The national post office is about to tender a framework contract for the axis motors in its sorting centres, and I want us in it. We need a brushless servo motor with a built-in holding brake and position feedback, about 5,000 a year. Their machines, drives and cables stay, so it has to drop in: flange FF115 (115 mm bolt circle, 10 mm holes, 95 mm pilot), shaft end 19 x 40 mm with a 6 x 6 x 25 mm key and an M6 thread, M23 quick-lock cables with 9 ways for power and 17 for feedback. The drive gives 460 V, 4.5 A continuous and 22 A peak, plus 24 V for the brake. It reads 1024 sine and cosine periods a turn and wants absolute position within one turn.

Ratings are 4.74 N m at standstill, 13.5 N m peak, 1.9 kW and 5000 rpm, in air of 40 °C, IP50. Belts pull the shaft end with 580 N at its middle, and it sees 116 N endways. With the power off the brake holds 10 N m, and the shaft rocks no more than half a degree. It still has to release at 10% low voltage. The housing has room behind the flange of 110 mm square and 220 mm deep; the cable connections may reach past that. Nothing, plugged cables included, may stand more than 100 mm above the shaft's axis. Cables arrive from the front on some lines and from behind on others, and I don't want two versions. Keep it under 7 kg so one person can lift it in. Some sites will add a standard shaft seal later.

The tender scores repair, so their technicians must be able to change the brake and the feedback unit from the back, with the motor still bolted on. Price it in the middle of the market: cost counts, but a failed motor stops a line. We have our own machining, winding, assembly and test, and the usual circle outside: foundries, forges, extruders, press shops, sheet-metal shops, moulders, platers, electronics houses and the bearing and magnet trade.

## Design

## What the ratings ask for

- 1.9 kW at 5000 rpm (524 rad/s) is 3.6 N m. The 4.74 N m at standstill therefore sets the winding. Shaft and keys must take 13.5 N m, and the brake's own torque when it grabs.
- The drive's 4.5 A must give 4.74 N m, or 1.05 N m per ampere.
- The belt pulls 20 mm ahead of the mounting face. The load cases are that pull at full speed, peak torque, and the brake closing on a loaded shaft.

## Getting the torque into 110 mm square and 220 mm depth

| Option | Sized at the brief's limits | Verdict |
|---|---|---|
| Slim rotor, 40 mm bore, long stack | Torque goes with bore² × length: 51.1 × (52/40)² = 86 mm of stack, housing 234 mm deep | Over 220 mm |
| Small fast motor with 3:1 gear | 15,000 rpm, 1 kHz in an eight-pole stator | More iron loss, plus gear play and wear |
| Direct drive, 52 mm bore, 51.1 mm stack | 4.74 N m is 22 kPa of shear at the bore; housing 199 mm deep | Chosen |

Eight poles run in twelve slots with one coil a tooth, which keeps the end turns short. Each coil has 63 turns of 0.67 mm wire, and four in series make 252 turns a phase. I estimate 4.8 N m at 4.5 A and 14.1 N m at 22 A. The back-EMF is 4.8 × 524 / (√3 × 4.5) = 323 V between lines, which leaves the 460 V drive room for the winding's own drop.

At 5000 rpm the iron sees 333 Hz. Sheets of 0.5 mm would double the eddy loss of 0.35 mm ones, (0.5/0.35)² = 2.0, and the housing carries that heat on to the encoder.

## Getting the heat out

The wire carries 4.5 / 0.353 = 12.8 A/mm², so the stack needs hard contact with the body. It is 0.16 mm larger than its 88 mm seat, which leaves 0.09 to 0.22 mm of interference after tolerances. The body goes on at 170 °C, when the seat has grown by 0.30 mm. Aluminium outgrows steel here by 0.001 mm per kelvin, so a body near 100 °C leaves only about 0.01 mm of grip in the worst pair.

The housing could be one cast pot or an extruded tube between two castings. One degree of draft over the body's 142.8 mm costs 2.5 mm a side, where the wall at mid-side is 5.15 mm. The extrusion has no draft and wins. The end pieces have bosses, pockets and ribs, so they are die-cast.

## A brake that comes off backwards

A brake between flange and rotor would mean pulling the rotor to change it. It sits between rotor and rear bearing instead, and is bored 36 mm to pass over the bearing.

That fixes the bearing: a 6003, 35 mm outside. A second 6204 (47 mm) would need a 48 mm bore, which is where the coil's pocket begins, and no inner pole would be left.

- **Holding:** six springs of 17.4 N/mm, pressed in by 6.5 mm, give 680 N. Two faces × 0.3 × 680 N × 28.6 mm = 11.7 N m at the lowest friction.
- **Release:** I estimate 910 N of pull when hot and at 21.6 V, and 780 N at a gap of 0.24 mm. Tolerances and the bending plate can open it to 0.28 mm, where that trend leaves under 700 N against 734 N from springs 8% strong.
- **Rocking:** 0.1 mm in the teeth at 19.5 mm radius is 18 minutes of arc, and 0.1 mm at the spacers at 36 mm is 9.5. Together that is 27 minutes.

The gap of 0.2 mm is the difference of three closely held lengths: spacer 9 mm, armature 4.8 mm, disc 4 mm.

## Shaft and bearings against the belt

Bearing centres lie 16 and 156.5 mm behind the face. The front one carries 580 × 176.5 / 140.5 = 729 N, the rear one 149 N. Bending at the front circlip groove is 580 × 29 / 673 mm³ = 25 MPa, or 75 MPa with a notch factor of 3, against some 250 MPa of fatigue strength in C45. The output key at peak torque bears 13,500 / 9.5 / (19 × 2.5) = 30 MPa. With friction at 0.45 and springs 8% strong the brake can grab at 19 N m, which makes it 42 MPa, and puts 19,000 / 11 / (7 × 2) = 123 MPa on the hub key (C45 yields at some 340).

The front 6204 is clamped and locates the shaft. The rear outer ring slides against a wave spring of about 90 N, which takes up heat growth.

The rotor is two identical keyed sleeves with eight magnets each. Their keyway lies 3.75° off a pole, so turning one sleeve over offsets the rows by 7.5°. Cogging repeats every 15° (24 times a turn), so the rows cancel its main part. Glass tape holds the magnets. It is 0.3 mm thick over their crowns, and 54 N a magnet at 5000 rpm puts about 9 MPa in it.

## Materials and processes

| Pieces | Material | Process |
|---|---|---|
| Front flange, rear housing, cover | aluminium A380 | die-cast with 0.5 mm stock, turned, drilled, painted |
| Body | aluminium 6063-T6 | extruded, sawn, bored, tapped, painted |
| 146 laminations | M270-35A | progressive die, laser-welded stack |
| Slot liners, wedges, separators | PPSU | formed profile, cut to length |
| Tooth insulators, lead tray | PPS-GF40 | injection-moulded |
| Connection ring | FR4 | circuit board |
| Shaft | C45 | turned, milled, ground |
| Rotor sleeves | sintered steel | pressed, sintered, bore ground |
| Balance rings | brass | turned |
| Bearing plate | S355 | stamped, zinc-plated |
| Brake body | S235 | turned, milled, zinc-plated |
| Armature, brake plate | S235 | blanked, ground, phosphated |
| Brake hub | C45 | turned, hobbed, broached |
| Friction disc | phenolic | hot-pressed, faced |
| Brake spacers, springs | stainless 303, spring steel | turned and ground; coiled |
| Gaskets, grommet | nitrile, silicone | die-cut; pressed |
| Dust caps | TPE | injection-moulded |
| Labels | PET | die-cut, self-adhesive |

Bought in: bearings, magnets, banding tape, wire, brake coil, encoder, thermal switches, M23 receptacles, plugs, circlips, keys, pins, O-rings and screws.

## Leads past the brake, cables either way

The connection ring joins 24 wire ends into three phases and a star point. A flat on the brake, 33 mm above the axis, leaves a channel for the moulded tray. This carries the phase and thermal-switch leads to keyed plugs in the rear housing's window. Their sockets are reached once the cover is off.

Straight M23 receptacles with plugs on them would pass the 100 mm height, so both are right-angled. Each turns 180°, swinging outward from front to rear. The earth contact stands 2 mm ahead of the others.

## Assembly and repair

1. Wind, connect and varnish the stator, then shrink the body over it. A pin clocks the stack.
2. Build the rotor with hub and bearings, and clamp it in the flange.
3. Guide the wound body over the rotor and screw it to the flange.
4. Build the brake into the rear housing, free it with 24 V, and slide this end over the rear bearing onto the hub.
5. Fit grommet, connectors and encoder, align the encoder, and close the cover.

For repair, four screws open the cover. The encoder leaves its taper by a jack screw. With the belt slack, the sockets unplugged and the grommet pulled, four more screws free the rear end with the brake in it, and the flange stays bolted. After either job the encoder has to be aligned to the magnets again.

## Check against the brief

| Target | Verdict |
|---|---|
| 220 mm deep, 110 mm square | Met: 199 mm; 98.7 mm over the labels |
| 100 mm above axis | Met: 90.5 mm; plugs lie at 76.7 mm, so even 40 mm thick ones fit, also side by side |
| 7 kg | Met: 6.0 kg |
| FF115, shaft end, M23 cables, drive feedback | Sizes met: 115, 10, 95, 19 x 40 mm, M6, 9 and 17 ways, 1024 periods; the buyer must confirm contact order and data protocol |
| 4.74 and 13.5 N m on the drive's current | To be tested: margins of about 1% and 4% |
| 1.9 kW, 5000 rpm, 40 °C air | To be tested: estimates are 137 °C in the winding at stall, 111 °C at the encoder, which its order must allow for |
| 580 N and 116 N on the shaft | Met for strength: 75 of 250 MPa at the groove |
| Brake holds 10 N m | To be tested: 11.7 × 0.92 = 10.8 N m with springs 8% weak, if friction on phosphated steel reaches 0.3 |
| Half a degree of rocking | To be tested: 27 minutes at nominal play, and 0.02 mm more in the teeth would use up the rest, so their play needs a tolerance |
| Release at 21.6 V | Missed at the widest gap: needs a stiffer brake plate or stronger coil, then a test |
| IP50 | To be tested; O-rings are squeezed by 23% |
| Later shaft seal | Seat met for 20 x 35 x 5; at 5.2 m/s the lip needs a hardened shaft, which isn't in the model yet |
| Cables front or rear; repair from behind | Met: 180° of turn, screws face rearward; how technicians align the encoder is still to be settled |
| Mid-market price | Not costed; quotes are needed before the bid |

Weak spots:

- The stator's grip when hot is thin. If the body passes 100 °C on test, the shrink fit has to grow.
- The connection ring runs close to the winding's temperature. Common FR4 ends at 130 °C, so it needs a better grade.
- The brake plate bends under the springs, by 0.04 mm at best, which widens the gap that the coil must close.
- With the belt and end loads both full, and the wave spring adding to the latter, the front bearing sees about 810 N. That is (12,700/810)³ × 10⁶ / (5000 × 60), or some 13,000 hours at top speed. Lines that run like that need bearings on the service plan. We have to ask for hours and speeds, and work out the grease's life.

design.py (build123d, millimetres) builds the pieces and their assembly, and ends with product, the parts list, where each made piece names the folder of its shop programs. Its other words: bodies: what moves as one, the first standing still; joins: how the copies of a body hold; joints: a tree, each at 0 in the pose drawn; after: joints that move first; holds_by: the pair that keeps a setting, or hand, or load; flexible: thin and springy; stops: copies that meet at the end of a range; springs: their two ends; cables: drawn only; order: each copy with the way it comes from, and how far; show: about six seconds of the product at work; stands: false if it is held, hung or bolted down; mounted: what a wall, door or bench holds; in_place: wound, tied or threaded where it sits; carries: the load of its use; yearly: how many are made in a year; spec: the ratings, loads, sizes and flows of such a product; drives: what moves each axis; tools: tool points with their payload; tolerances: datums, sizes and fits that matter, by piece. Part 1 of 2:

FILE: design.py
"""Brushless servo motor on a 115 mm bolt circle: 4.74 N m, 5000 rpm, with holding brake and encoder."""
from functools import cache
from math import acos, asin, atan2, cos, degrees, hypot, pi, radians, sin, sqrt, tan

from build123d import *


# Pieces on the motor's axis have z rearward and y up. A name that ends in _at is a distance behind the mounting face.

# Housing
frame = 98.3
half = frame / 2
flange_t = 10.2
rear_at = 153
cover_at = 187.5
end_at = 199
body_length = rear_at - flange_t
rear_length = cover_at - rear_at
shoulder = 31.5  # half the width of a side, between the corner recesses
recess_r = 9
vee_y, vee_w, vee_depth = 16.5, 11, 4
tie_far, tie_near = 43.8, 25  # the housing screws, in the ribs of the body
tie_thread = 11
stock = 0.5  # left on the castings for machining
fit = 0.03  # play of a spigot
lead = 0.5  # lead-in chamfer
cord, gland_w, gland_depth, gland_from = 1.5, 2, 1.15, 1.8  # O-ring grooves
pitch = {2.5: 0.45, 3: 0.5, 4: 0.7, 6: 1}
clearance = {3: 3.4, 4: 4.5}
drill_point = 140

# Front flange, IEC 60072-1 FF115
bolt_circle, bolt_d, ear_r = 115, 10, 7
pilot_d, pilot_h = 95, 2.7
notch_from, notch_to, notch_r, notch_depth = 14.2, 30, 4, 6
seal_d, seal_w, seal_at = 35, 5, 1  # the optional shaft seal 20 x 35 x 5 lies on the seat's floor, wholly behind the shaft's shoulder
lip_d, lip_t = 21, 1.3
front_spigot_d, front_spigot_h = 86, 5.5
web_t, rib_t, front_hub_d, front_pocket_d = 4, 3, 54, 79
rim_pocket_r, hub_pocket_r, face_pocket_w, face_pocket_depth = 43.3, 22.3, 4, 8.5

# Bearings 6204 and 6003 as bore, outside, width; the brake and its disc pass over the rear one
front_bearing, front_bearing_at = (20, 47, 14), 9
rear_bearing, rear_bearing_at = (17, 35, 10), 151.5
retainer_at = front_bearing_at + front_bearing[2]
hub_face_at = retainer_at - 0.15  # the outer ring stands proud by more than the tolerance of its width, so that the plate clamps it
retainer_t, retainer_bore, retainer_circle, retainer_thread = 2, 41, 59, 10
retainer_angles = (90, 210, 330)
wave_at = rear_bearing_at + rear_bearing[2]
wave_room, wave_t, wave_preload = 2, 0.45, 0.3
front_clip, rear_clip = (19, 1.2, 2.6), (16.2, 1, 2.3)  # DIN 471: groove, thickness, width of the back

# Stator
stator_d, stator_bore = 88, 52
shrink_fit = 0.16  # the stack stays tight in its H7 seat when the motor is hot; the body goes on at 170 C
slots, sheet_t, sheets = 12, 0.35, 146
slot_angle = 360 / slots
stack = sheets * sheet_t
stack_at = 38.5
stack_end_at = stack_at + stack
tooth_w, tooth_from, tooth_to, slot_mouth, tip_t = 7.2, 28, 39, 2.5, 0.9
peg_x, peg_d, weld_r = 40.6, 1.6, 0.8
guide_w, guide_floor = 4.1, 42.4  # the groove under the stack runs along a pin at the mouth of its seat
guide_pin, guide_at = (4, 6), stack_end_at - 3
dowel_tight = 0.02
liner_t, wedge_t, wedge_half, cuff = 0.25, 0.5, 3.3, 3  # 3 mm of creepage from wire to iron, over the cuffs and under the wedge
saddle_h, saddle_r, inner_wall_h, outer_wall_h = cuff + 1.6, 1.5, 8, 13.5
coil_from, coil_to = 28.6, 38.5
needle_lane = 2.2  # free between the coils of a slot; beside it, layers of wire 0.75 over the enamel hold 69 turns
separator_from, separator_to, separator_over = 29.5, 39.5, 7
turns, tail_r, tail_d = 63, 34.8, 0.7
board_at = stack_end_at + outer_wall_h
board_d, board_bore, board_t = 84, 55, 1.6
board_back_at = board_at + board_t
tail_hole, phase_hole, phase_r, phase_angles = 1, 1.6, 39.7, (90, 82.5, 75)  # over 3 mm of air between live copper and the body
switch_angles = (0, 120, 240)  # on one coil of each phase
switch_size, switch_sleeve_t, switch_sleeve_l = (9, 5, 2.4), 0.3, 11

# Rotor
poles, skew = 8, 7.5
sleeve_l, sleeve_bore, sleeve_flats, sleeve_ribs = 25.4, 26, 43, 47.4
magnet_w, magnet_t, magnet_edge, magnet_l = 15.5, 3.6, 1.3, 25.2
band_d, band_bore = 50.8, 49.4
balance_d, balance_t = 48, 4
rotor_mid_at = stack_at + stack / 2
rotor_at = rotor_mid_at - sleeve_l
tight, hub_tight, bearing_tight = 0.03, 0.035, 0.005
sleeve_seat_at = rotor_mid_at + 18  # behind this the sleeves slide freely, and take their key before they grip
balance_bore = sleeve_bore + tight + fit
rotor_clip_room = 0.5  # for the sleeves' length as sintered and the rings' glue; the circlip only backs up the bond
rotor_clip, rotor_clip_at = (24.9, 1.2, 3.1), rotor_mid_at + sleeve_l + balance_t + rotor_clip_room  # DIN 471

# Brake
brake_d, brake_l, brake_bore, brake_flat = 84, 25, rear_bearing[1] + 1, 33
brake_pilot_d, brake_pilot_h, brake_pilot_play, brake_back_at = 40, 2, 0.1, 147
pole_at = brake_back_at - brake_l
pocket_in, pocket_out, pocket_depth = 48, 64, 19
brake_circle, brake_angles, brake_thread = 72, (30, 150, 270), 10
brake_dowel, dowel_angle, dowel_sunk, dowel_play = (3, 8), 210, 4.5, 0.2
brake_plug_y, brake_plug_hole = (pocket_in + pocket_out) / 4, 7
springs, spring_circle, spring_spread, spring_hole, spring_depth = 6, 74, 18, 7.5, 17
spring_d, spring_wire, spring_coils, spring_free = 7, 1.3, 9, 23.7
air_gap, armature_t, disc_t, plate_t = 0.2, 4.8, 4, 2.8
armature_at = pole_at - air_gap - armature_t
disc_at = armature_at - disc_t
plate_at = disc_at - plate_t
spacer_d, spacer_l, notch_play = 7, pole_at - disc_at, 0.1
disc_d, disc_stock, plate_bore = 64, 0.2, 47  # the spacers keep the disc within 0.5 of the axis, which the chamfers of its teeth take up
lining_bore, disc_relief = 50, 0.3
spline_module, spline_teeth, spline_play = 1.5, 26, 0.1
hub_bore, hub_l = 22, 14
hub_at = armature_at - 0.5 - hub_l

# Rear housing
lug_t = 3
side_x = half - 0.5  # the sides step in behind the lugs
deck_w, deck_foot = 71.4, 30
ledge_x, ledge_y = 42.7, 19.5
keel_w, keel_root = 41.6, 42.5
rear_draft = 1
rear_vee_depth, rear_vee_l = 3, 32
rear_spigot_d = 89
rear_spigot_h = rear_at - brake_back_at
wall_at = brake_back_at + web_t
rear_hub_d, rear_hub_bore, rear_hub_at = 44, 25.4, 166.5
boss_at, boss_r, boss_d = 164, 32.5, 8.5
wing_angles, earth_angle, boss_thread, washer_t = (0, 180), 315, 7, 0.5
window_left, window_right, window_foot, window_r, grommet_grip = -14.5, 13, 24, 40.3, 0.15
pry_d, pry_reach, pry_depth = 10, 2.5, 1.2  # two notches under the cover's rim, below and on the left
phase_wire, thin_wire, signal_wire = 2, 1.3, 1
harness_wall, harness_l, harness_sunk = 0.5, 12, 8
wire_hole, deck_thread = 17, 5.5

# Keyed plugs stand through the rear housing's window, and take their sockets in the encoder's room; as width, height, contacts, pitch
stator_plug, small_plug = (13, 4.6, 3, 4.2), (6.4, 3.6, 2, 3)
stator_plug_x, switch_plug_x, lane_y = 3, -8.7, 35.8
plug_body_l, plug_nose_l, socket_l = 9, 6.5, 10
tray_y, tray_t, tray_wall, tray_h = brake_flat + 1.3, 1, 1.2, 4  # the top of the tray's floor, over the brake's flat
tray_l = brake_back_at - 0.5 - board_back_at
tray_peg_x, tray_peg_d = 9.2, 2

# Cover
cover_t = 2.5
cover_circle, cover_angles, cover_thread = 98, (51, 129, 210, 330), 7
groove_d, dome_d, dome_top_d, dome_wall = 83, 73.5, 55, 2.2
pad_flats, pad_h = 46, 0.4
cover_spigot_d, cover_spigot_h = 84, 5.3

# Encoder
encoder_d, encoder_at, encoder_l = 50, 169, 25
encoder_board_at, encoder_board_t = 181, 1.6
taper_at, taper_l, taper_d, taper_slope = 167, 12, 10, 1 / 10
encoder_screw_at = 188
wing_t, wing_w, tab_w, tab_l, flex_bore, flex_gap = 0.4, 20, 10, 8, 38, 1
socket_x, socket_y, socket_size = -10.5, 12.5, (13, 5, 5)
plug_size, plug_pitch = (11, 7, 3), 1.25
plug_y = socket_y + 2
plug_at = encoder_board_at + encoder_board_t + socket_size[2] / 2

# Shaft: end 19 k6 x 40 to IEC 60072-1, keys to DIN 6885 A as width, length, depth of seat, middle
shaft_d, shaft_l = 19, 40
end_thread, tail_thread = (6, 16), (4, 9)
tail_at = taper_at + taper_l
output_key = (6, 25, 3.5, -22.5)
rotor_key = (5, 50, 3, rotor_mid_at)
hub_key = (5, 12, 3, hub_at + hub_l / 2)
keyway_depth, key_play, key_tight, key_end_play = 2.3, 0.05, 0.02, 0.2  # seats P9, hubs D10

# Connectors, M23 x 1
connector_x, connector_at = 20.5, 171
base_w, base_t, base_h, base_holes = 28, 3.3, 8, 22.6
barrel_d, barrel_z, barrel_l = 26, 27.5, 22
crest, crest_w, lid_t, lid_screw_y = 13.8, 12, 3.3, -10.3
index_d, index_y = 2.2, 19
nose_d, nose_l = 23, 24.5
insert_d, insert_from, insert_l = 19, 14, 14
pin_from, pin_l, earth_ahead = 12, 27, 2  # the earth contact makes first and breaks last
gasket_d, gasket_bore, gasket_t, gasket_room = 25, 18, 1, 0.8
cap_wall, cap_r = 1.5, 4
swivel = 180

# Labels
warning_size, warning_at = (35, 20), 126.5
rating_size, rating_at = (70, 20), 80
label_t, label_r = 0.2, 2.5


def polar(r, angle):
    return r * cos(radians(angle)), r * sin(radians(angle))


def swung(x, y, angle):
    c, s = polar(1, angle)
    return x * c - y * s, x * s + y * c


def with_left(right):
    return right + [(-x, *rest) for x, *rest in reversed(right)]


def with_lower(upper):
    return [(x, -y, *rest) for x, y, *rest in reversed(upper) if y] + upper


def outline(corners, plane=Plane.XY):
    """A face through corners (x, y), or (x, y, radius) where they are rounded."""
    with BuildSketch() as sketch:
        with BuildLine():
            Polyline([corner[:2] for corner in corners], close=True)
        make_face()
        for x, y, radius in (corner for corner in corners if len(corner) == 3):
            fillet(sketch.vertices().sort_by_distance((x, y, 0))[0], radius)
    face = sketch.face()
    return plane * (face if face.normal_at().Z > 0 else -face)


def half_section(corners):
    """The face that is revolved about z, from corners (r, z)."""
    return outline(corners, Plane.XZ)


def drafted(face, height, angle, tip_r=0):
    """A level face drawn up or down by height, its walls leaning in by angle."""
    level = face.center().Z
    with BuildPart() as prism:
        extrude(face, height, dir=(0, 0, 1))
        draft([wall for wall in prism.faces() if wall.bounding_box().size.Z > 0.1], Plane((0, 0, level), z_dir=(0, 0, height)), angle)
        if tip_r:
            fillet(prism.faces().sort_by(Axis.Z)[-1].edges(), tip_r)
    return prism.part


def ring_corners(bore, outside, length, edge):
    a, b = bore / 2, outside / 2
    return [(a, edge), (a + edge, 0), (b - edge, 0), (b, edge),
            (b, length - edge), (b - edge, length), (a + edge, length), (a, length - edge)]


def spigot_corners(bore, root, height):
    """A spigot with its O-ring groove, from root to tip."""
    r, floor, way = (bore - fit) / 2, bore / 2 - gland_depth, height / abs(height)
    near, far = root + way * gland_from, root + way * (gland_from + gland_w)
    return [(r, root), (r, near), (floor, near), (floor, far), (r, far),
            (r, root + height - way * lead), (r - lead, root + height)]


def drill_depth(d, thread, spare=3):
    return thread + spare * pitch[d]


@cache
def tapped_hole(d, thread, spare=3):
    """A blind tapped hole from z = 0 downward, drilled some spare pitches deeper."""
    core, deep = (d - pitch[d]) / 2, drill_depth(d, thread, spare)
    with BuildPart() as hole:
        revolve(half_section([(0, 0), (d / 2, 0), (d / 2, -thread), (core, -thread), (core, -deep),
                              (0, -deep - core / tan(radians(drill_point / 2)))]), Axis.Z)
    return hole.part


standing = (Align.CENTER, Align.CENTER, Align.MIN)
hanging = (Align.CENTER, Align.CENTER, Align.MAX)
clear_r = 70  # outside all corners of the housing

front_ties = with_left(with_lower([(tie_far, tie_near), (tie_near, tie_far)]))
rear_ties = with_left([(tie_near, -tie_far), (tie_far, tie_near)])
bolts = [polar(bolt_circle / 2, 45 + 90 * k) for k in range(4)]
retainer_screws = [polar(retainer_circle / 2, a) for a in retainer_angles]
brake_screws = [polar(brake_circle / 2, a) for a in brake_angles]
spring_seats = [polar(spring_circle / 2, a + side * spring_spread) for a in brake_angles for side in (1, -1)]
dowel_spot = polar(brake_circle / 2, dowel_angle)
cover_screws = [polar(cover_circle / 2, a) for a in cover_angles]
wing_screws = [polar(boss_r, a) for a in wing_angles]
earth_screw = polar(boss_r, earth_angle)
base_screws = with_left(with_lower([(base_holes / 2, base_holes / 2)]))
connector_xs = (connector_x, -connector_x)
tooth_angles = [slot_angle * k for k in range(slots)]
slot_angles = [a + slot_angle / 2 for a in tooth_angles]


# Housing

def body_corners(vees=True):
    vee = [(half, vee_y - vee_w / 2), (half - vee_depth, vee_y, 1), (half, vee_y + vee_w / 2)] if vees else []
    return with_left(with_lower(vee + [(half, shoulder, 2), (shoulder, shoulder, recess_r), (shoulder, half, 3)]))


stator_stop = stack_at - flange_t
body_bore = [(front_spigot_d / 2 + 0.6, 0), (front_spigot_d / 2, 1.2), (front_spigot_d / 2, stator_stop),
             (stator_d / 2, stator_stop), (stator_d / 2, stator_stop + stack + 1),
             (rear_spigot_d / 2, stator_stop + stack + 3), (rear_spigot_d / 2, body_length - 1.2),
             (rear_spigot_d / 2 + 0.6, body_length)]


def make_body():
    with BuildPart() as body:
        extrude(outline(body_corners()), body_length)
        revolve(half_section([(0, 0), *body_bore, (0, body_length)]), Axis.Z, mode=Mode.SUBTRACT)
        with Locations([Location((x, y, 0), (180, 0, 0)) for x, y in front_ties]):
            add(tapped_hole(4, tie_thread), mode=Mode.SUBTRACT)
        with Locations([(x, y, body_length) for x, y in rear_ties]):
            add(tapped_hole(4, tie_thread), mode=Mode.SUBTRACT)
        # Reamed hole in the underside for the stator's guide pin
        with Locations(Plane((0, -half, guide_at - flange_t), z_dir=(0, -1, 0))):
            Hole((guide_pin[0] - dowel_tight) / 2, half - guide_floor)
    return body.part


lip_at = seal_at + seal_w
front_seat_r = front_bearing[1] / 2
seal_seat = [(seal_d / 2 + lead, -pilot_h), (seal_d / 2, 1 - pilot_h), (seal_d / 2, lip_at), (lip_d / 2, lip_at)]
pilot = [(pilot_d / 2 - lead, -pilot_h), (pilot_d / 2, lead - pilot_h), (pilot_d / 2, 0)]
front_spigot = spigot_corners(front_spigot_d, flange_t, front_spigot_h)
front_seat = [(front_seat_r + lead, hub_face_at), (front_seat_r, hub_face_at - lead), (front_seat_r, front_bearing_at),
              (retainer_bore / 2, front_bearing_at), (retainer_bore / 2, lip_at + lip_t), (lip_d / 2, lip_at + lip_t)]


@cache
def flange_casting():
    front, back, top = -pilot_h - stock, flange_t + stock, hub_face_at + stock
    web, rim = web_t - pilot_h, back + front_spigot_h
    spigot_r = front_spigot_d / 2 + stock
    hub_r, pocket_r, notch_floor = front_hub_d / 2, front_pocket_d / 2, tie_far - notch_r - 0.2
    notch = [(notch_from, half + 1), (tie_near - 2.5, notch_floor, notch_r), (notch_to, notch_floor, notch_r), (notch_to, half + 1)]
    with BuildSketch(Plane.XY.offset(front)) as pockets:
        for angle in range(0, 360, 90):
            for r, middle, spread in ((rim_pocket_r, angle, 16), (rim_pocket_r, angle + 45, 7), (hub_pocket_r, angle + 45, 36)):
                SlotArc(Edge.make_circle(r, start_angle=middle - spread, end_angle=middle + spread), face_pocket_w)
    with BuildPart() as flange:
        with BuildSketch(Plane.XY.offset(back)):
            RectangleRounded(frame, frame, ear_r)
        extrude(amount=-(back + stock), taper=1.5)
        # Pilot and spigot, the pocket between spigot and hub, and the hub
        revolve(half_section([(0, front), (pilot_d / 2 + stock, front), (pilot_d / 2 + stock + 0.2, -stock),
                              (spigot_r + 0.2, back), (spigot_r, rim), (0, rim)]), Axis.Z)
        revolve(half_section([(0, web), (pocket_r - 0.7, web, 1.5), (pocket_r, rim), (0, rim)]), Axis.Z, mode=Mode.SUBTRACT)
        revolve(half_section([(0, 0), (hub_r + 4, 0), (hub_r + 4, web), (hub_r + 0.8, web, 1.5), (hub_r, top), (0, top)]), Axis.Z)
        # Ribs, and bosses for the bearing plate
        with BuildSketch():
            with PolarLocations((hub_r + pocket_r) / 2, 6, retainer_angles[0]):
                Rectangle(pocket_r - hub_r + 3, rib_t + 0.5)
        extrude(amount=flange_t, taper=3)
        with Locations(retainer_screws):
            Cone(boss_d / 2 + 0.8, boss_d / 2, top, align=standing)
        with Locations([(x, y, front) for x, y in retainer_screws]):
            Cone(2.2, 1.7, face_pocket_depth, align=standing, mode=Mode.SUBTRACT)
        # Cored bore
        revolve(half_section([(0, front), (seal_d / 2 - 0.3, front), (seal_d / 2 - 0.9, lip_at - stock, 1),
                              (lip_d / 2 - 0.7, lip_at - stock), (lip_d / 2 - 0.4, lip_at + lip_t + stock),
                              (retainer_bore / 2 - 0.7, lip_at + lip_t + stock, 1), (retainer_bore / 2 - 0.4, front_bearing_at + stock),
                              (front_seat_r - 0.9, front_bearing_at + stock, 1), (front_seat_r - 0.3, top), (0, top)]),
                Axis.Z, mode=Mode.SUBTRACT)
        with Locations([(x, y, top) for x, y in retainer_screws]):
            Cone(1, 1.5, 8, align=hanging, mode=Mode.SUBTRACT)
        with Locations([(x, y, -stock) for x, y in bolts]):
            Cone(bolt_d / 2 - 0.3, bolt_d / 2 - 0.9, back + stock, align=standing, mode=Mode.SUBTRACT)
        # Pockets in the pilot's face thin the hub and the rim
        add([drafted(pocket, face_pocket_depth, 3.3, 0.8) for pocket in pockets.sketch.faces()], mode=Mode.SUBTRACT)
        # Eight notches in the edges take the heads of the housing screws
        for angle in range(0, 360, 90):
            for side in (1, -1):
                corners = [(*swung(side * x, y, angle), *r) for x, y, *r in notch]
                add(drafted(outline(corners, Plane.XY.offset(notch_depth)), front - notch_depth, -3), mode=Mode.SUBTRACT)
    return flange.part


def make_front_flange():
    with BuildPart() as flange:
        add(flange_casting())
        revolve(half_section([*reversed(seal_seat), *pilot, (clear_r, 0), (clear_r, flange_t), *front_spigot,
                              (37, flange_t + front_spigot_h), (37, hub_face_at), *front_seat]), Axis.Z, mode=Mode.INTERSECT)
        with Locations([(x, y, flange_t) for x, y in bolts]):
            CounterSinkHole(bolt_d / 2, bolt_d / 2 + lead, counter_sink_angle=90)
        with Locations(front_ties):
            Hole(clearance[4] / 2)
        with Locations([(x, y, hub_face_at) for x, y in retainer_screws]):
            add(tapped_hole(4, retainer_thread), mode=Mode.SUBTRACT)
    return flange.part


def rear_corners(top):
    """The sixteen-sided section of rear housing and cover."""
    return with_left([(keel_w / 2, -half, 2), (keel_w / 2, -keel_root, 2), (deck_w / 2, -shoulder, 5), (side_x, -shoulder, 6),
                      (side_x, ledge_y, 2.5), (ledge_x, ledge_y + 0.7, 2), (deck_w / 2, deck_foot, 2), (deck_w / 2, top, 2.5)])


def rear_vees(reach):
    """The body's four grooves run out along the rear housing; each wedge reaches outward to x = reach."""
    wedges, slope = [], vee_w / 2 / vee_depth
    end_x = side_x - rear_vee_l * tan(radians(rear_draft))
    for side in (1, -1):
        for y in (vee_y, -vee_y):
            sections = []
            for z, root, lip in ((-stock, half - rear_vee_depth, half + 0.5), (rear_vee_l, end_x + 0.1, end_x + 0.5)):
                w = (lip - root) * slope
                corners = [(root, y), (lip, y - w), (reach, y - w), (reach, y + w), (lip, y + w)]
                sections.append(Wire.make_polygon([(side * a, b, z) for a, b in corners]))
            wedges.append(Solid.make_loft(sections, ruled=True))
    return wedges


rear_seat_r = rear_bearing[1] / 2
hub_front, seat_floor = -rear_spigot_h, wave_at + wave_room - rear_at
hub_top, boss_top = rear_hub_at - rear_at, boss_at - rear_at
register_r, register_floor = brake_pilot_d / 2, hub_front + brake_pilot_h + 0.3
rear_seat = [(register_r + lead, hub_front), (register_r, hub_front + lead), (register_r, register_floor),
             (rear_seat_r + 1, register_floor), (rear_seat_r, register_floor + 1), (rear_seat_r, seat_floor), (rear_hub_bore / 2 - 1, seat_floor)]
rear_spigot = spigot_corners(rear_spigot_d, 0, -rear_spigot_h)
cover_seat = [(cover_spigot_d / 2 + 0.6, rear_length), (cover_spigot_d / 2, rear_length - 1.2),
              (cover_spigot_d / 2, rear_length - 6), (cover_spigot_d / 2 - 1.5, rear_length - 6)]
pry_out = pry_d / 2 - pry_reach - rear_length * tan(radians(rear_draft))
pry_notches = [(0, -half - pry_out), (-side_x - pry_out, 0)]
deck_z = connector_at - rear_at
deck_planes = [Plane((x, half, deck_z), x_dir=(1, 0, 0), z_dir=(0, 1, 0)) for x in connector_xs]


# The encoder's room, as the die's core leaves it
def rear_room():
    floor = wall_at - rear_at
    with BuildPart() as room:
        revolve(half_section([(0, floor), (cover_spigot_d / 2 - 1.4, floor, 1),
                              (cover_spigot_d / 2 - 0.4, rear_length + stock), (0, rear_length + stock)]), Axis.Z)
    return room.part


def window(top, bottom, squeeze=0):
    """The opening in the wall between two levels; it follows the room's side, and widens rearward."""
    flare = 4.5
    with BuildSketch(Plane.XY.offset(top)) as opening:
        Circle(window_r)
        with Locations((window_left, window_foot)):
            Rectangle(window_right - window_left, window_r, align=Align.MIN, mode=Mode.INTERSECT)
        fillet(opening.vertices(), 3)
        if grown := squeeze + (top - wall_at + rear_at) * tan(radians(flare)):
            offset(amount=grown)
    return drafted(opening.sketch.face(), bottom - top, flare)


def window_core():
    return window(wall_at - rear_at + 1.5, hub_front - stock)


def plug_section(plug, grown=0):
    with BuildSketch() as section:
        RectangleRounded(plug[0] + 2 * grown, plug[1] + 2 * grown, 1.5 + grown)
    return section.sketch


window_plugs = [(stator_plug, stator_plug_x, lane_y), (small_plug, switch_plug_x, lane_y), (small_plug, 0, brake_plug_y)]


# Pushed over the three plugs from behind, the grommet steadies them and keeps the brake's dust from the encoder
def make_lead_grommet():
    with BuildPart() as grommet:
        add(window(wall_at - rear_at, hub_front, grommet_grip))
        for plug, x, y in window_plugs:
            extrude(Pos(x, y) * plug_section(plug, -grommet_grip), rear_spigot_h, both=True, mode=Mode.SUBTRACT)
    return grommet.part


# The two cored holes from the deck into the encoder's room, and the leads of its threads
def wire_cores():
    with BuildPart() as cores:
        with Locations([plane.offset(2) for plane in deck_planes]):
            Cone(wire_hole / 2 - 0.4, wire_hole / 2 + 0.4, 24, align=hanging)
            with Locations(base_screws):
                Cone(0.75, 1.25, 7.5, align=hanging)
    return cores.part


# Cored blind holes in both joint faces thin the heavy corners, as x, y, diameter, depth
front_pins = with_left([(43, -25, 7.2, 22), (28, 39.6, 5.6, 8.5), (16.3, -44.8, 4, 12), (16, 45.2, 4.4, 9)])
back_pins = with_left([(23.5, 41.5, 6, -5.5), (14.5, 44.8, 4.4, -5.5), (15.5, -44, 5, -18), (44.3, 14.5, 4.8, -16), (44.3, -16, 4.8, -16)])
back_pins += [(x, y, 2.4, -7) for x, y in cover_screws]


def core_pins(pins, level):
    with BuildPart() as cores:
        for x, y, d, deep in pins:
            with Locations(Plane((x, y, level), z_dir=(0, 0, deep))):
                Cone(d / 2, d / 2 - sqrt(abs(deep)) / 6, abs(deep), align=standing)
    return cores.solids()


@cache
def rear_casting():
    front, floor = hub_front - stock, wall_at - rear_at
    spigot_r, hub_r = rear_spigot_d / 2 + stock, rear_hub_d / 2
    with BuildPart() as housing:
        add(drafted(outline(rear_corners(half + 2 * stock), Plane.XY.offset(-stock)), rear_length + 2 * stock, rear_draft))
        # The lugs for the four housing screws follow the body's section
        add(drafted(outline(body_corners(vees=False), Plane.XY.offset(-stock)), lug_t + stock, rear_draft))
        add(rear_vees(half + 2), mode=Mode.SUBTRACT)
        # Spigot, wall and bearing hub
        revolve(half_section([(0, front), (spigot_r, front), (spigot_r + 0.2, -stock), (0, -stock)]), Axis.Z)
        add(rear_room(), mode=Mode.SUBTRACT)
        revolve(half_section([(0, floor - 1), (hub_r + 1.5, floor - 1), (hub_r + 1.5, floor), (hub_r, floor, 1),
                              (hub_r - 0.6, hub_top, 1), (0, hub_top)]), Axis.Z)
        # Ribbed bosses for the encoder's wings and the earth lug
        with BuildSketch(Plane.XY.offset(floor - 1)):
            with Locations([Location(polar(boss_r, a), a) for a in (*wing_angles, earth_angle)]):
                Rectangle(23, rib_t + 1)
        extrude(amount=boss_top - floor, taper=2.5)
        with Locations([(x, y, floor) for x, y in (*wing_screws, earth_screw)]):
            Cone(boss_d / 2 + 0.5, boss_d / 2, boss_top + stock - floor, align=standing)
        # Cored bore, and the ways for the leads
        revolve(half_section([(0, front), (register_r - 0.3, front), (register_r - 0.6, register_floor - stock),
                              (rear_seat_r - 0.3, register_floor - stock), (rear_seat_r - 1, seat_floor - stock, 1),
                              (rear_hub_bore / 2, seat_floor - stock), (rear_hub_bore / 2 + 0.3, hub_top), (0, hub_top)]),
                Axis.Z, mode=Mode.SUBTRACT)
        add(window_core(), mode=Mode.SUBTRACT)
        add(wire_cores(), mode=Mode.SUBTRACT)
        add(core_pins(front_pins, -stock) + core_pins(back_pins, rear_length + stock), mode=Mode.SUBTRACT)
    return housing.part


def make_rear_housing():
    with BuildPart() as housing:
        add(rear_casting())
        revolve(half_section([*reversed(rear_seat), *reversed(rear_spigot), (clear_r, 0), (clear_r, rear_length),
                              *cover_seat, (rear_seat[-1][0], cover_seat[-1][1])]), Axis.Z, mode=Mode.INTERSECT)
        split(bisect_by=deck_planes[0], keep=Keep.BOTTOM)
        with Locations(rear_ties + brake_screws):
            Hole(clearance[4] / 2)
        with Locations(dowel_spot):
            Hole((brake_dowel[0] + dowel_play) / 2)
        # The bosses are faced: they set the encoder's wings, and give the earth lug bare metal
        with Locations([(x, y, boss_top) for x, y in (*wing_screws, earth_screw)]):
            Cylinder(pry_d / 2, 2 * stock, align=standing, mode=Mode.SUBTRACT)
        with Locations([(x, y, rear_length) for x, y in pry_notches]):
            Cylinder(pry_d / 2, pry_depth, align=hanging, mode=Mode.SUBTRACT)
        with Locations([(x, y, rear_length) for x, y in cover_screws]):
            add(tapped_hole(3, cover_thread), mode=Mode.SUBTRACT)
        with Locations([(x, y, boss_top) for x, y in wing_screws]):
            add(tapped_hole(3, boss_thread), mode=Mode.SUBTRACT)
        with Locations((*earth_screw, boss_top)):
            add(tapped_hole(4, boss_thread + 1), mode=Mode.SUBTRACT)
        with Locations(deck_planes):
            with Locations(base_screws):
                add(tapped_hole(3, deck_thread, 2), mode=Mode.SUBTRACT)
    return housing.part


cover_spigot = spigot_corners(cover_spigot_d, 0, -cover_spigot_h)


@cache
def cover_casting():
    top, tip, spigot_r = end_at - cover_at - pad_h, -cover_spigot_h - stock, cover_spigot_d / 2 + stock
    foot, crown, wall = dome_d / 2, dome_top_d / 2, dome_wall
    with BuildPart() as cover:
        with BuildSketch(Plane.XY.offset(-stock)):
            add(outline(rear_corners(half - 0.5)))
            offset(amount=-rear_length * tan(radians(rear_draft)))
        extrude(amount=cover_t + stock, taper=3)
        fillet(cover.edges().group_by(Axis.Z)[-1], 1)
        revolve(half_section([(0, tip), (spigot_r, tip), (spigot_r + 0.2, -stock), (0, -stock)]), Axis.Z)
        # Ring groove and dome
        revolve(half_section([(0, 0), (groove_d / 2 - 1.5, 0, 1.5), (groove_d / 2, cover_t, 1.5), (groove_d / 2 + 2, cover_t),
                              (groove_d / 2 + 2, top), (0, top)]), Axis.Z, mode=Mode.SUBTRACT)
        with BuildSketch(Plane.XZ) as dome:
            with BuildLine():
                Polyline((crown, top), (0, top), (0, -1), (foot + 2, -1), (foot + 2, 0), (foot, 0))
                RadiusArc((foot, 0), (crown, top), -16)
            make_face()
            fillet(dome.vertices().sort_by_distance((foot, 0, 0))[0], 1.2)
        revolve(axis=Axis.Z)
        # The hollow under the dome
        with BuildSketch(Plane.XZ):
            with BuildLine():
                Polyline((crown - 0.6, top - wall), (0, top - wall), (0, tip), (spigot_r - 3.8, tip),
                         (spigot_r - 4.5, -wall - 0.5), (foot - wall + 1, -wall), (foot - wall, -0.5))
                RadiusArc((foot - wall, -0.5), (crown - 0.6, top - wall), wall - 16)
            make_face()
        revolve(axis=Axis.Z, mode=Mode.SUBTRACT)
        with BuildSketch(Plane.XY.offset(top)) as pad:
            RegularPolygon(pad_flats / 2, 8, major_radius=False, rotation=22.5)
            fillet(pad.vertices(), 5)
        extrude(amount=pad_h, taper=30)
    return cover.part


def make_cover():
    with BuildPart() as cover:
        add(cover_casting())
        revolve(half_section([(0, -cover_spigot_h), *reversed(cover_spigot), (clear_r, 0), (clear_r, 20), (0, 20)]),
                Axis.Z, mode=Mode.INTERSECT)
        with Locations(cover_screws):
            Hole(clearance[3] / 2)
    return cover.part


# The plate clamps the front bearing's outer ring
def make_bearing_plate():
    with BuildPart() as plate:
        with BuildSketch():
            Circle(retainer_circle / 2 + 6)
            Circle(retainer_bore / 2, mode=Mode.SUBTRACT)
        extrude(amount=retainer_t)
        with Locations(retainer_screws):
            Hole(clearance[4] / 2)
    return plate.part


def label(size):
    with BuildPart() as film:
        with BuildSketch():
            RectangleRounded(*size, label_r)
        extrude(amount=label_t)
    return film.part


def make_warning_label():
    return label(warning_size)


def make_rating_label():
    return label(rating_size)


# Stator. A slot, and likewise a tooth with its coil, is drawn along +x.

mouth_x = sqrt(stator_bore ** 2 - slot_mouth ** 2) / 2
slot_lip = (mouth_x + tip_t, slot_mouth / 2)
slot_root = swung(tooth_from, -tooth_w / 2, slot_angle / 2)
slot_wall = with_lower([(tooth_to / cos(radians(slot_angle / 2)), 0, 6), (*swung(tooth_to, -tooth_w / 2, slot_angle / 2), 0.6),
                        (*slot_root, 1), slot_lip])
slot_corners = [(mouth_x - 1, -slot_mouth / 2), *slot_wall, (mouth_x - 1, slot_mouth / 2)]
tip_slope = (slot_root[0] - slot_lip[0]) / (slot_root[1] - slot_lip[1])
wedge_apex = slot_lip[0] - tip_slope * slot_lip[1] + liner_t * sqrt(1 + tip_slope ** 2)
wedge_wall = [(wedge_apex + tip_slope * wedge_half, wedge_half), (wedge_apex, 0, 3), (wedge_apex + tip_slope * wedge_half, -wedge_half)]
peg_hole = peg_d + 0.1
weld_grooves = [polar(stator_d / 2, a) for a in tooth_angles[::2]]
guide_groove = with_left([(guide_w / 2, -stator_d / 2 - 0.8, 0.3), (guide_w / 2, -guide_floor, 0.3)])


def make_stator_lamination():
    with BuildPart() as lamination:
        with BuildSketch():
            Circle((stator_d + shrink_fit) / 2)
            Circle(stator_bore / 2, mode=Mode.SUBTRACT)
            with PolarLocations(0, slots, slot_angle / 2):
                add(outline(slot_corners), mode=Mode.SUBTRACT)
            with PolarLocations(peg_x, slots):
                Circle(peg_hole / 2, mode=Mode.SUBTRACT)
            with Locations(weld_grooves):
                Circle(weld_r, mode=Mode.SUBTRACT)
            add(outline(guide_groove), mode=Mode.SUBTRACT)
        extrude(amount=sheet_t)
    return lamination.part


def folded_film(wall, thickness, over=cuff):
    """Film that lies on the left of a wall, along the stack and over each of its ends."""
    with BuildPart() as film:
        with BuildSketch():
            with BuildLine():
                FilletPolyline([corner[:2] for corner in wall], radius=[corner[2] for corner in wall[1:-1]])
                offset(amount=thickness, side=Side.LEFT)
            make_face()
        extrude(amount=stack + 2 * over, dir=(0, 0, 1))
    return film.part


def make_slot_liner():
    return folded_film(slot_wall, liner_t)


def make_slot_wedge():
    return folded_film(wedge_wall, wedge_t)


def make_phase_separator():
    """Pushed into the needle's lane after winding, it lies on both coils, and runs on between their ends."""
    fold = with_lower([(separator_to, needle_lane / 2, 0.9), (separator_from, needle_lane / 2)])
    return folded_film(fold, wedge_t, separator_over)


def coil_build(x):
    """The depth of the turns on a tooth, from its liner to the needle's lane."""
    between = radians(slot_angle / 2)
    return x * tan(between) - needle_lane / 2 / cos(between) - tooth_w / 2 - liner_t


foot_edge = peg_x + 1.4


def make_tooth_insulator():
    with BuildPart() as insulator:
        # The hollow foot lies on tooth and yoke, and backs the cuffs of the liners; the saddle closes over their ends
        foot = with_lower([(foot_edge, 8), (tooth_to + 0.1, 8), (tooth_to + 0.1, tooth_w / 2 - 0.05), (coil_from - 1.5, tooth_w / 2 - 0.05)])
        add(drafted(outline(foot, Plane.XY.offset(cuff)), -cuff, 1))
        add(drafted(outline(with_lower([(tooth_to, 2, 0.8), (coil_from, 2, 0.8)])), cuff, 1), mode=Mode.SUBTRACT)
        with BuildSketch(Plane.YZ.offset(coil_from - 0.5)) as saddle:
            with Locations((0, cuff)):
                Rectangle(tooth_w + 2 * liner_t, saddle_h - cuff, align=(Align.CENTER, Align.MIN))
            fillet(saddle.vertices().group_by(Axis.Y)[-1], saddle_r)
        extrude(amount=coil_to - coil_from + 1)
        # Two walls keep the turns on the tooth; the wedges pass beside the inner one
        for x, thick, wide, high in ((coil_from - 0.75, 1.5, 8, inner_wall_h), (coil_to + 0.9, 1.8, 16, outer_wall_h)):
            with BuildSketch(Plane.XY.offset(cuff)):
                with Locations((x, 0)):
                    Rectangle(thick, wide)
            extrude(amount=high - cuff, taper=1)
        # A notch in the outer wall takes a thermal switch and its leads
        notch = with_left([(3.6, saddle_h + coil_build(coil_to) - 0.1), (3.9, outer_wall_h + 1)])
        extrude(outline(notch, Plane.YZ.offset(coil_to + 0.9)), 2, both=True, mode=Mode.SUBTRACT)
        with Locations((peg_x, 0)):
            Cone(peg_d / 2 - 0.1, peg_d / 2, 1.8, align=hanging)
    return insulator.part


# The turns of wire are drawn as one body with its two ends
def make_coil():
    core_w, core_l = tooth_w + 2 * liner_t, stack + 2 * saddle_h
    with BuildPart() as coil:
        for x in (coil_from, coil_to):
            build = coil_build(x)
            with BuildSketch(Plane.YZ.offset(x)):
                RectangleRounded(core_w + 2 * build, core_l + 2 * build, saddle_r + build)
        loft(ruled=True)
        with BuildSketch(Plane.YZ):
            RectangleRounded(core_w, core_l, saddle_r)
        extrude(amount=tooth_to, mode=Mode.SUBTRACT)
        with Locations([(*polar(tail_r, side * slot_angle / 4), core_l / 2 + 1) for side in (1, -1)]):
            Cylinder(tail_d / 2, outer_wall_h - saddle_h + board_t, align=standing)
    return coil.part


# A switch in its sleeve lies along the slope of a coil's rear end, its leads outward
switch_from = coil_from + 0.3
on_coil_end = Location((switch_from, 0, saddle_h + coil_build(switch_from)), (0, -slot_angle / 2, 0))
lying = (Align.MIN, Align.CENTER, Align.MIN)


def make_thermal_switch():
    with BuildPart() as switch:
        with Locations((switch_sleeve_t, 0, switch_sleeve_t)):
            Box(*switch_size, align=lying)
    return switch.part


def make_switch_sleeve():
    _, wide, high = switch_size
    with BuildPart() as sleeve:
        Box(switch_sleeve_l, wide + 2 * switch_sleeve_t, high + 2 * switch_sleeve_t, align=lying)
        with Locations((switch_sleeve_t, 0, switch_sleeve_t)):
            Box(switch_sleeve_l, wide, high, align=lying, mode=Mode.SUBTRACT)
    return sleeve.part


tray_pegs = with_left([(tray_peg_x, tray_y)])


def make_connection_ring():
    with BuildPart() as board:
        with BuildSketch():
            Circle(board_d / 2)
            Circle(board_bore / 2, mode=Mode.SUBTRACT)
        extrude(amount=board_t)
        with PolarLocations(tail_r, 2 * slots, slot_angle / 4):
            Hole(tail_hole / 2)
        with Locations([polar(phase_r, a) for a in phase_angles]):
            Hole(phase_hole / 2)
        with Locations(tray_pegs):
            Hole(tray_peg_d / 2 + 0.05)
    return board.part


tray_left, tray_right = switch_plug_x - small_plug[0] / 2, stator_plug_x + stator_plug[0] / 2
tray_floor_l = wall_at - plug_body_l - board_back_at


# The tray stands on the connection ring, carries phase and switch leads over the brake in two channels, and holds their plugs
def make_lead_tray():
    level = Plane((0, tray_y, 0), x_dir=(1, 0, 0), z_dir=(0, -1, 0))
    clear, flare = 2, 2.5  # off the ends of the coils' wires, and round the outer phase lead
    divider = (switch_plug_x + small_plug[0] / 2, stator_plug_x - stator_plug[0] / 2)
    right_side = [(tray_right + flare, clear), (tray_right, tray_floor_l), (tray_right, tray_l)]
    walls = [[(a, clear), (b, clear), (b, tray_l), (a, tray_l)] for a, b in ((tray_left - tray_wall, tray_left), divider)]
    walls += [right_side + [(x + tray_wall, z) for x, z in reversed(right_side)]]
    feet = [[(x - 1.4, 0), (x + 1.4, 0), (x + 1.4, 3 * clear), (x - 1.4, 3 * clear)] for x, _ in tray_pegs]
    floor = [(tray_left, clear), *right_side[:2], (tray_left, tray_floor_l)]
    with BuildPart() as tray:
        for corners in (floor, *walls, *feet):
            extrude(outline(corners, level), tray_t)
        for corners in walls:
            extrude(outline(corners, level), -tray_h, taper=0.6)
        for corners in feet:
            extrude(outline(corners, level), -2)
        with Locations(tray_pegs):
            Cylinder(tray_peg_d / 2 - 0.02, board_t, align=hanging)
    return tray.part


# Plugs and sockets meet at z = 0; their contacts and latches are left out

def plug_nose(plug):
    with BuildPart() as nose:
        extrude(plug_section(plug, -0.4), plug_nose_l)
        chamfer(nose.edges().group_by(Axis.Z)[-1], 0.8)
        with Locations((1, plug[1] / 2, 0)):
            Box(1, 2, plug_nose_l, align=standing, mode=Mode.SUBTRACT)  # keying groove
    return nose.part


def keyed_plug(plug, length=plug_body_l):
    with BuildPart() as housing:
        extrude(plug_section(plug), -length)
        add(plug_nose(plug))
    return housing.part


def keyed_socket(plug):
    with BuildPart() as housing:
        extrude(plug_section(plug, 0.4), socket_l)
        add(plug_nose(plug), mode=Mode.SUBTRACT)
    return housing.part


# Rotor

# The shaft's steps from the front, as diameter and the place where each ends
shaft_steps = [(shaft_d, 0), (front_bearing[0] - 0.05, front_bearing_at - front_clip[1]),
               (front_bearing[0] + bearing_tight, retainer_at), (26, 30), (30, rotor_at - balance_t),
               (sleeve_bore + tight, sleeve_seat_at), (sleeve_bore - 0.05, rotor_clip_at + 4), (25, hub_at),
               (hub_bore + hub_tight, hub_at + hub_l + 1), (21.5, rear_bearing_at), (rear_bearing[0] + bearing_tight, wave_at + 3.5), (taper_d, taper_at)]
clip_grooves = [(front_clip[0], front_bearing_at - front_clip[1] - 0.1, front_bearing_at),
                (rear_clip[0], wave_at, wave_at + rear_clip[1] + 0.1),
                (rotor_clip[0], rotor_clip_at, rotor_clip_at + rotor_clip[1] + 0.1)]
tail_r_small = (taper_d - taper_l * taper_slope) / 2


def shaft_corners():
    corners = [(shaft_d / 2 - 1, -shaft_l), (shaft_d / 2, 1 - shaft_l)]
    for (d, z), (following, _) in zip(shaft_steps, shaft_steps[1:]):
        a, b = d / 2, following / 2
        if abs(a - b) < 0.6:
            corners += [(a, z), (b, z + 1)] if b > a else [(a, z - 1), (b, z)]  # lead-in cone
        elif b > a:
            corners += [(a, z), (b - 0.3, z), (b, z + 0.3)]
        else:
            corners += [(a, z - 0.3), (a - 0.3, z), (b, z)]
    return corners + [(taper_d / 2, taper_at), (tail_r_small, tail_at)]


def seat_floor_y(key):
    return next(d for d, z in shaft_steps if z > key[3]) / 2 - key[2]


def make_shaft():
    with BuildPart() as shaft:
        revolve(half_section([(0, -shaft_l), *shaft_corners(), (0, tail_at)]), Axis.Z)
        for d, a, b in clip_grooves:
            revolve(half_section([(d / 2, a), (d, a), (d, b), (d / 2, b)]), Axis.Z, mode=Mode.SUBTRACT)
        for key in (output_key, rotor_key, hub_key):
            with BuildSketch(Plane((0, seat_floor_y(key), key[3]), x_dir=(0, 0, 1), z_dir=(0, 1, 0))):
                SlotOverall(key[1] + key_end_play, key[0] - key_tight)
            extrude(amount=key[0], mode=Mode.SUBTRACT)
        # Tapped centre holes, DIN 332 D
        for (d, deep), end in ((end_thread, Location((0, 0, -shaft_l), (180, 0, 0))), (tail_thread, Location((0, 0, tail_at)))):
            with Locations(end):
                add(tapped_hole(d, deep), mode=Mode.SUBTRACT)
                Cone(0, d / 2 + 0.7, (d / 2 + 0.7) / tan(radians(30)), align=hanging, mode=Mode.SUBTRACT)
    return shaft.part


def parallel_key(key):
    with BuildPart() as bar:
        with BuildSketch(Plane((0, 0, 0), x_dir=(0, 0, 1), z_dir=(0, 1, 0))):
            SlotOverall(key[1], key[0])
        extrude(amount=key[0])
    return bar.part


def keyed_bore(bore, key, left=0):
    with BuildSketch() as hole:
        Circle(bore / 2 - left)
        Rectangle(key[0] + key_play, bore / 2 + keyway_depth, align=(Align.CENTER, Align.MIN))
    return hole.sketch


def sleeve_section():
    """Eight flats between low ribs; the poles lie half the skew off the keyway."""
    with BuildSketch() as section:
        RegularPolygon(sleeve_ribs / 2, poles, major_radius=False, rotation=skew / 2)
        with PolarLocations(sleeve_flats / 2, poles, skew / 2):
            Rectangle(2 * magnet_t, magnet_w + 0.2, align=(Align.MIN, Align.CENTER), mode=Mode.SUBTRACT)
        fillet([corner for corner in section.vertices() if corner.center().length > sleeve_ribs / 2], 0.5)
    return section.sketch


def make_rotor_sleeve():
    r = sleeve_bore / 2
    with BuildPart() as sleeve:
        extrude(sleeve_section(), sleeve_l)
        extrude(keyed_bore(sleeve_bore, rotor_key), sleeve_l, mode=Mode.SUBTRACT)
        # A lead-in at both mouths
        for level, way in ((0, 1), (sleeve_l, -1)):
            revolve(half_section([(0, level), (r + lead, level), (r, level + way * lead), (0, level + way * lead)]), Axis.Z, mode=Mode.SUBTRACT)
    return sleeve.part


@cache
def make_magnet():
    with BuildPart() as magnet:
        with BuildSketch():
            with BuildLine():
                Polyline((magnet_edge, magnet_w / 2), (0, magnet_w / 2), (0, -magnet_w / 2), (magnet_edge, -magnet_w / 2))
                ThreePointArc((magnet_edge, -magnet_w / 2), (magnet_t, 0), (magnet_edge, magnet_w / 2))
            make_face()
        extrude(amount=magnet_l / 2, both=True)
    return magnet.part


magnet_places = [Rot(0, 0, 360 / poles * k - row * skew / 2) * Pos(sleeve_flats / 2, 0, row * sleeve_l / 2)
                 for row in (-1, 1) for k in range(poles)]


def make_rotor_band():
    with BuildPart() as band:
        Cylinder(band_d / 2, 2 * sleeve_l)
        Hole(band_bore / 2)
        with Locations(magnet_places):
            add(make_magnet(), mode=Mode.SUBTRACT)
    return band.part


def plain_ring(bore, outside, length, edge):
    with BuildPart() as ring:
        revolve(half_section(ring_corners(bore, outside, length, edge)), Axis.Z)
    return ring.part


def make_balance_ring():
    return plain_ring(balance_bore, balance_d, balance_t, lead)


# Brake

def brake_section(bore):
    """Round, with a flat on top that leaves a channel for the leads."""
    with BuildSketch() as section:
        Circle(brake_d / 2)
        Circle(bore / 2, mode=Mode.SUBTRACT)
        with Locations((0, brake_flat)):
            Rectangle(brake_d, brake_d, align=(Align.CENTER, Align.MIN), mode=Mode.SUBTRACT)
    return section.sketch


# A pilot centres the brake in the rear housing, and a dowel clocks it
brake_pilot_r, brake_top = (brake_pilot_d - brake_pilot_play) / 2, brake_l + brake_pilot_h
brake_pilot = [(brake_pilot_r - 0.3, brake_top), (brake_pilot_r, brake_top - 0.3), (brake_pilot_r, brake_l)]
dowel_drill, dowel_drilled, dowel_reamed = brake_dowel[0] - 0.2, dowel_sunk + 2, dowel_sunk + 1


def make_brake_body():
    with BuildPart() as body:
        extrude(brake_section(brake_bore), brake_l)
        revolve(half_section([*brake_pilot, (brake_bore / 2, brake_l), (brake_bore / 2, brake_top)]), Axis.Z)
        Cone(brake_bore / 2 + 0.3, brake_bore / 2, 0.3, align=standing, mode=Mode.SUBTRACT)
        with BuildSketch():
            Circle(pocket_out / 2)
            Circle(pocket_in / 2, mode=Mode.SUBTRACT)
        extrude(amount=pocket_depth, mode=Mode.SUBTRACT)
        with Locations(spring_seats):
            Cylinder(spring_hole / 2, spring_depth, align=standing, mode=Mode.SUBTRACT)
        with Locations((0, brake_plug_y)):
            Hole(brake_plug_hole / 2)
        # Each screw hole is drilled through and tapped from both faces
        with Locations(brake_screws):
            Hole((4 - pitch[4]) / 2)
            with Locations((0, 0, 0), (0, 0, brake_l - brake_thread)):
                Cylinder(2, brake_thread, align=standing, mode=Mode.SUBTRACT)
        with Locations((*dowel_spot, brake_l)):
            Hole((brake_dowel[0] - dowel_tight) / 2, dowel_reamed)
            Hole(dowel_drill / 2, dowel_drilled)
    return body.part


def make_brake_coil():
    return plain_ring(pocket_in + 0.2, pocket_out - 0.2, pocket_depth - 0.5, lead)


def make_brake_armature():
    with BuildPart() as armature:
        with BuildSketch() as section:
            add(brake_section(brake_bore))
            with Locations([Location(polar(brake_circle / 2 + 5, a), a) for a in brake_angles]):
                SlotCenterToCenter(10, spacer_d + notch_play, mode=Mode.SUBTRACT)
            fillet([v for v in section.vertices() if abs(v.center().length - brake_d / 2) < 0.01 and abs(v.Y) > 1], 2.5)
        extrude(amount=armature_t)
    return armature.part


def make_brake_plate():
    with BuildPart() as plate:
        with BuildSketch() as section:
            add(brake_section(plate_bore))
            fillet([v for v in section.vertices() if abs(v.center().length - brake_d / 2) < 0.01 and abs(v.Y) > 1], 2.5)
        extrude(amount=plate_t)
        with Locations(brake_screws):
            Hole(clearance[4] / 2)
    return plate.part


def make_brake_spacer():
    with BuildPart() as spacer:
        Cylinder(spacer_d / 2, spacer_l, align=standing)
        Hole(clearance[4] / 2)
    return spacer.part


def spline_section(root, tip, play):
    """Involute teeth of 20 degrees between two radii, thicker by play."""
    pitch_r = spline_module * spline_teeth / 2
    base_r = pitch_r * cos(radians(20))

    def flank(r):
        roll = acos(min(base_r / r, 1))
        return degrees((pi * spline_module / 2 + play) / (2 * pitch_r) + tan(radians(20)) - radians(20) - tan(roll) + roll)

    step, foot = 360 / spline_teeth, max(root, base_r)
    with BuildSketch() as section:
        with BuildLine():
            for a in (90 + step * k for k in range(spline_teeth)):
                for side in (1, -1):
                    ThreePointArc([polar(r, a + side * flank(r)) for r in (foot, pitch_r, tip)])
                    if root < foot:
                        Line(polar(root, a + side * flank(foot)), polar(foot, a + side * flank(foot)))
                CenterArc((0, 0), tip, a - flank(tip), 2 * flank(tip))
                CenterArc((0, 0), root, a + flank(foot), step - 2 * flank(foot))
        make_face()
    return section.sketch


hub_d = spline_module * (spline_teeth + 2)


def make_brake_hub():
    with BuildPart() as hub:
        extrude(spline_section(hub_d / 2 - 2.25 * spline_module, hub_d / 2, 0), hub_l, dir=(0, 0, 1))
        extrude(keyed_bore(hub_bore, hub_key), hub_l, mode=Mode.SUBTRACT)
        revolve(half_section(ring_corners(hub_bore - 0.2, hub_d + 0.2, hub_l, lead + 0.1)), Axis.Z, mode=Mode.INTERSECT)
    return hub.part


def disc_moulding():
    """Relieved inside the lining, so that it bears far out; the teeth have a lead-in on both sides."""
    tip_r, lining_r = hub_d / 2 - 1.75 * spline_module, lining_bore / 2
    side = [(tip_r - 0.1, disc_relief + lead + 0.1), (tip_r + lead, disc_relief), (lining_r - disc_relief, disc_relief),
            (lining_r + disc_stock, -disc_stock), (disc_d / 2 - 0.05, -disc_stock)]
    with BuildPart() as disc:
        revolve(half_section([*side, (disc_d / 2, disc_t / 2), *((r, disc_t - z) for r, z in reversed(side))]), Axis.Z)
        extrude(spline_section(tip_r, hub_d / 2 + 0.2 * spline_module, spline_play), 2 * disc_t, both=True, mode=Mode.SUBTRACT)
    return disc.part


def make_friction_disc():
    """Faced on both sides, since its thickness sets the brake's gap."""
    with BuildPart() as disc:
        add(disc_moulding())
        Cylinder(disc_d, disc_t, align=standing, mode=Mode.INTERSECT)
    return disc.part


def make_brake_spring():
    with BuildPart() as spring:
        Cylinder(spring_d / 2, spring_depth + air_gap, align=standing)
        Hole(spring_d / 2 - spring_wire)
    return spring.part


# Encoder, one bought unit; z = 0 is the front of its housing

encoder_shaft_d = 14
board_z = encoder_board_at - encoder_at

tab_y = encoder_d / 2 - 0.6


def make_encoder_housing():
    r = encoder_d / 2
    with BuildPart() as housing:
        revolve(half_section([(encoder_shaft_d / 2 + 0.03, 0), (r, 0), (r, board_z + encoder_board_t), (r - 1, board_z + encoder_board_t),
                              (r - 1, board_z), (r - 3, board_z), (r - 3, 8), (encoder_shaft_d / 2 + 0.03, 8)]), Axis.Z)
        # Two flats carry the mount's tabs, and are relieved under their free length
        for side in (1, -1):
            flat = [(r, 0), (tab_y - flex_gap, 0), (tab_y - flex_gap, tab_l), (tab_y, tab_l), (tab_y, board_z), (r, board_z)]
            extrude(outline([(side * y, z) for y, z in flat], Plane.YZ), r, both=True, mode=Mode.SUBTRACT)
    return housing.part


def make_encoder_shaft():
    """Hollow, with the taper seat, a collar and the code disc. An M5 jack screw in place of the central screw pushes it off
    the taper; that thread is drawn at its core"""
    r, front, back = encoder_shaft_d / 2, taper_at - encoder_at, encoder_screw_at - encoder_at
    small = tail_r_small - taper_slope / 2
    with BuildPart() as shaft:
        revolve(half_section([(taper_d / 2, front), (r + 1.5, front), (r + 1.5, -0.1), (r, -0.1), (r, 8.1), (r + 3, 8.1),
                              (r + 3, 10), (20, 10), (20, 11), (r, 11), (r, back), (2.1, back), (2.1, front + taper_l + 1),
                              (small, front + taper_l + 1)]), Axis.Z)
    return shaft.part


def make_encoder_mount():
    """A free ring of spring strip, with two tabs to the encoder and, across them, two wings to the bosses: it yields along and
    across the shaft, and is stiff in turning. The wings' curved slots let the encoder be aligned to the magnets."""
    foot, step_x, ring = boss_at - encoder_at, encoder_d / 2, -flex_gap - wing_t
    with BuildPart() as mount:
        wings = with_left([(step_x + wing_t, -flex_gap), (step_x + wing_t, foot + wing_t), (boss_r + 6, foot + wing_t),
                           (boss_r + 6, foot), (step_x, foot), (step_x, ring)])
        tabs = with_left([(tab_y, -flex_gap), (tab_y, tab_l + 3), (tab_y + wing_t, tab_l + 3), (tab_y + wing_t, ring)])
        extrude(outline(wings, Plane.XZ), wing_w / 2, both=True)
        extrude(outline(tabs, Plane.YZ), tab_w / 2, both=True)
        with Locations((0, 0, ring)):
            Cylinder(tab_y, wing_t, align=standing)
        Cylinder(boss_r + 5, 2 * encoder_l, mode=Mode.INTERSECT)
        Hole(flex_bore / 2)
        with BuildSketch():
            for a in wing_angles:
                SlotArc(Edge.make_circle(boss_r, start_angle=a - 9, end_angle=a + 9), 3.2)
        extrude(amount=foot, mode=Mode.SUBTRACT)
    return mount.part


def make_encoder_board():
    with BuildPart() as board:
        Cylinder(encoder_d / 2 - 1, encoder_board_t, align=standing)
        Hole(encoder_shaft_d / 2 + 1)
        with Locations((socket_x, socket_y, encoder_board_t)):
            Box(*socket_size, align=standing)
        with Locations((socket_x, plug_y, plug_at - encoder_board_at)):
            add(make_encoder_plug(), mode=Mode.SUBTRACT)
        # Scanner, controller and line driver
        with Locations((0, 0, encoder_board_t)):
            with PolarLocations(16, 3, 230, 210):
                Box(7, 7, 1.2, align=standing)
    return board.part


def make_encoder_cap():
    high = encoder_l - board_z - encoder_board_t
    with BuildPart() as cap:
        revolve(half_section([(encoder_d / 2, 0), (encoder_d / 2, high, 2), (5, high), (5, high - 1),
                              (encoder_d / 2 - 1, high - 1, 1), (encoder_d / 2 - 1, 0)]), Axis.Z)
        with Locations((socket_x, socket_y, 0)):
            Box(socket_size[0] + 1, encoder_d, high, align=(Align.CENTER, Align.MIN, Align.MIN), mode=Mode.SUBTRACT)
    return cap.part


def make_encoder_plug():
    with BuildPart() as plug:
        Box(*plug_size)
        with Locations((2, 0, plug_size[2] / 2)):
            Box(1.5, plug_size[1], 1)  # keying rib
    return plug.part


# Connectors: z up from the deck, the nose toward +y

collar_d = 24.5
stop_r, stop_angle = 11, 20


def make_connector_base():
    with BuildPart() as base:
        with BuildSketch():
            RectangleRounded(base_w, base_w, 2.5)
        extrude(amount=base_h)
        revolve(half_section([(0, 0), (20, 0), (20, base_t), (18.5, base_t), (collar_d / 2, base_h), (0, base_h)]),
                Axis.Z, mode=Mode.INTERSECT)
        for plane in (Plane.XZ, Plane.YZ):
            extrude(outline(with_left([(base_w / 2, 0), (base_w / 2, base_t - 0.8), (collar_d / 2 + 0.1, base_h)]), plane),
                    base_w, both=True, mode=Mode.INTERSECT)
        with Locations([(x, y, base_h) for x, y in base_screws]):
            CounterBoreHole(1.6, 2.95, base_h - base_t)
        # Beaded spigot and stop lug for the neck, and the gasket's recess
        revolve(half_section([(0, base_h), (10, base_h), (10, base_h + 3), (10.8, base_h + 3), (10.8, base_h + 4.5), (0, base_h + 4.5)]), Axis.Z)
        revolve(half_section([(9, base_h), (stop_r, base_h), (stop_r, base_h + 1.5), (9, base_h + 1.5)]).rotate(Axis.Z, -stop_angle / 2),
                Axis.Z, stop_angle)
        Cylinder(gasket_d / 2 + 0.6, gasket_room, align=standing, mode=Mode.SUBTRACT)
        Hole(wire_hole / 2)
    return base.part


@cache
def elbow_shell():
    """Two barrels with a flat crest, mitred at a right angle."""
    with BuildSketch() as section:
        Circle(barrel_d / 2)
        corner = Vector(crest_w / 2, crest)
        touch = polar(barrel_d / 2, degrees(asin(crest / corner.length) - acos(barrel_d / 2 / corner.length)))
        add(outline(with_left([touch, (corner.X, corner.Y, 3)])))
    mitre = Plane((0, 0, barrel_z), x_dir=(1, 0, 0), z_dir=(0, 1, 1))
    with BuildPart() as upright:
        extrude(Location((0, 0, base_h), (0, 0, 180)) * section.sketch, 2 * barrel_z)
        split(bisect_by=mitre, keep=Keep.BOTTOM)
    with BuildPart() as level:
        extrude(Location((0, barrel_l, barrel_z), (90, 0, 0)) * section.sketch, 2 * barrel_l)
        split(bisect_by=mitre, keep=Keep.TOP)
    nose_plane = Plane((0, 0, barrel_z), x_dir=(1, 0, 0), z_dir=(0, 1, 0))
    tip = barrel_l + nose_l
    with BuildPart() as shell:
        add([upright.part, level.part])
        # The heel is broken, and the crest falls toward the nose
        extrude(outline([(-crest - 1, barrel_z + crest - 2.2), (-crest + 2.2, barrel_z + crest + 1), (-crest - 1, barrel_z + crest + 1)], Plane.YZ),
                barrel_d, both=True, mode=Mode.SUBTRACT)
        extrude(outline([(crest_w / 2, barrel_z + crest), (barrel_l, barrel_z + barrel_d / 2 - 0.2), (barrel_l, barrel_z + crest)], Plane.YZ),
                barrel_d, both=True, mode=Mode.SUBTRACT)
        # Nose, seat for the insert, and the way for the leads
        with Locations(nose_plane.offset(barrel_l - 1)):
            add(plain_ring(insert_d + 1, nose_d, nose_l + 1, lead))
        with Locations(nose_plane):
            Cylinder(insert_d / 2 - 0.5, tip, align=standing, mode=Mode.SUBTRACT)
        with Locations(nose_plane.offset(insert_from)):
            Cylinder(insert_d / 2, tip, align=standing, mode=Mode.SUBTRACT)
        revolve(half_section([(0, 0), (wire_hole / 2, 0), (wire_hole / 2, barrel_z + wire_hole / 2, 8), (0, barrel_z + wire_hole / 2)]),
                Axis.Z, mode=Mode.SUBTRACT)
    return shell.part


def neck_side():
    """All that lies below the stepped seam between neck and hood."""
    seat, r = barrel_z + crest - lid_t, barrel_d / 2
    with BuildPart() as side:
        extrude(outline([(r + 1, 0), (r + 1, barrel_z - r - 1.8), (0, barrel_z - 0.8), (0, barrel_z + 2.5), (-7, seat),
                         (-barrel_d, seat), (-barrel_d, 0)], Plane.YZ), barrel_d, both=True)
        # Inside the seam two tongues of the hood slide under the neck's cheeks, and take the pull of the plug
        with Locations((0, 0.5, barrel_z - 5.5)):
            Box(barrel_d - 4.8, r, 3, align=(Align.CENTER, Align.MIN, Align.CENTER), mode=Mode.SUBTRACT)
    return side.part
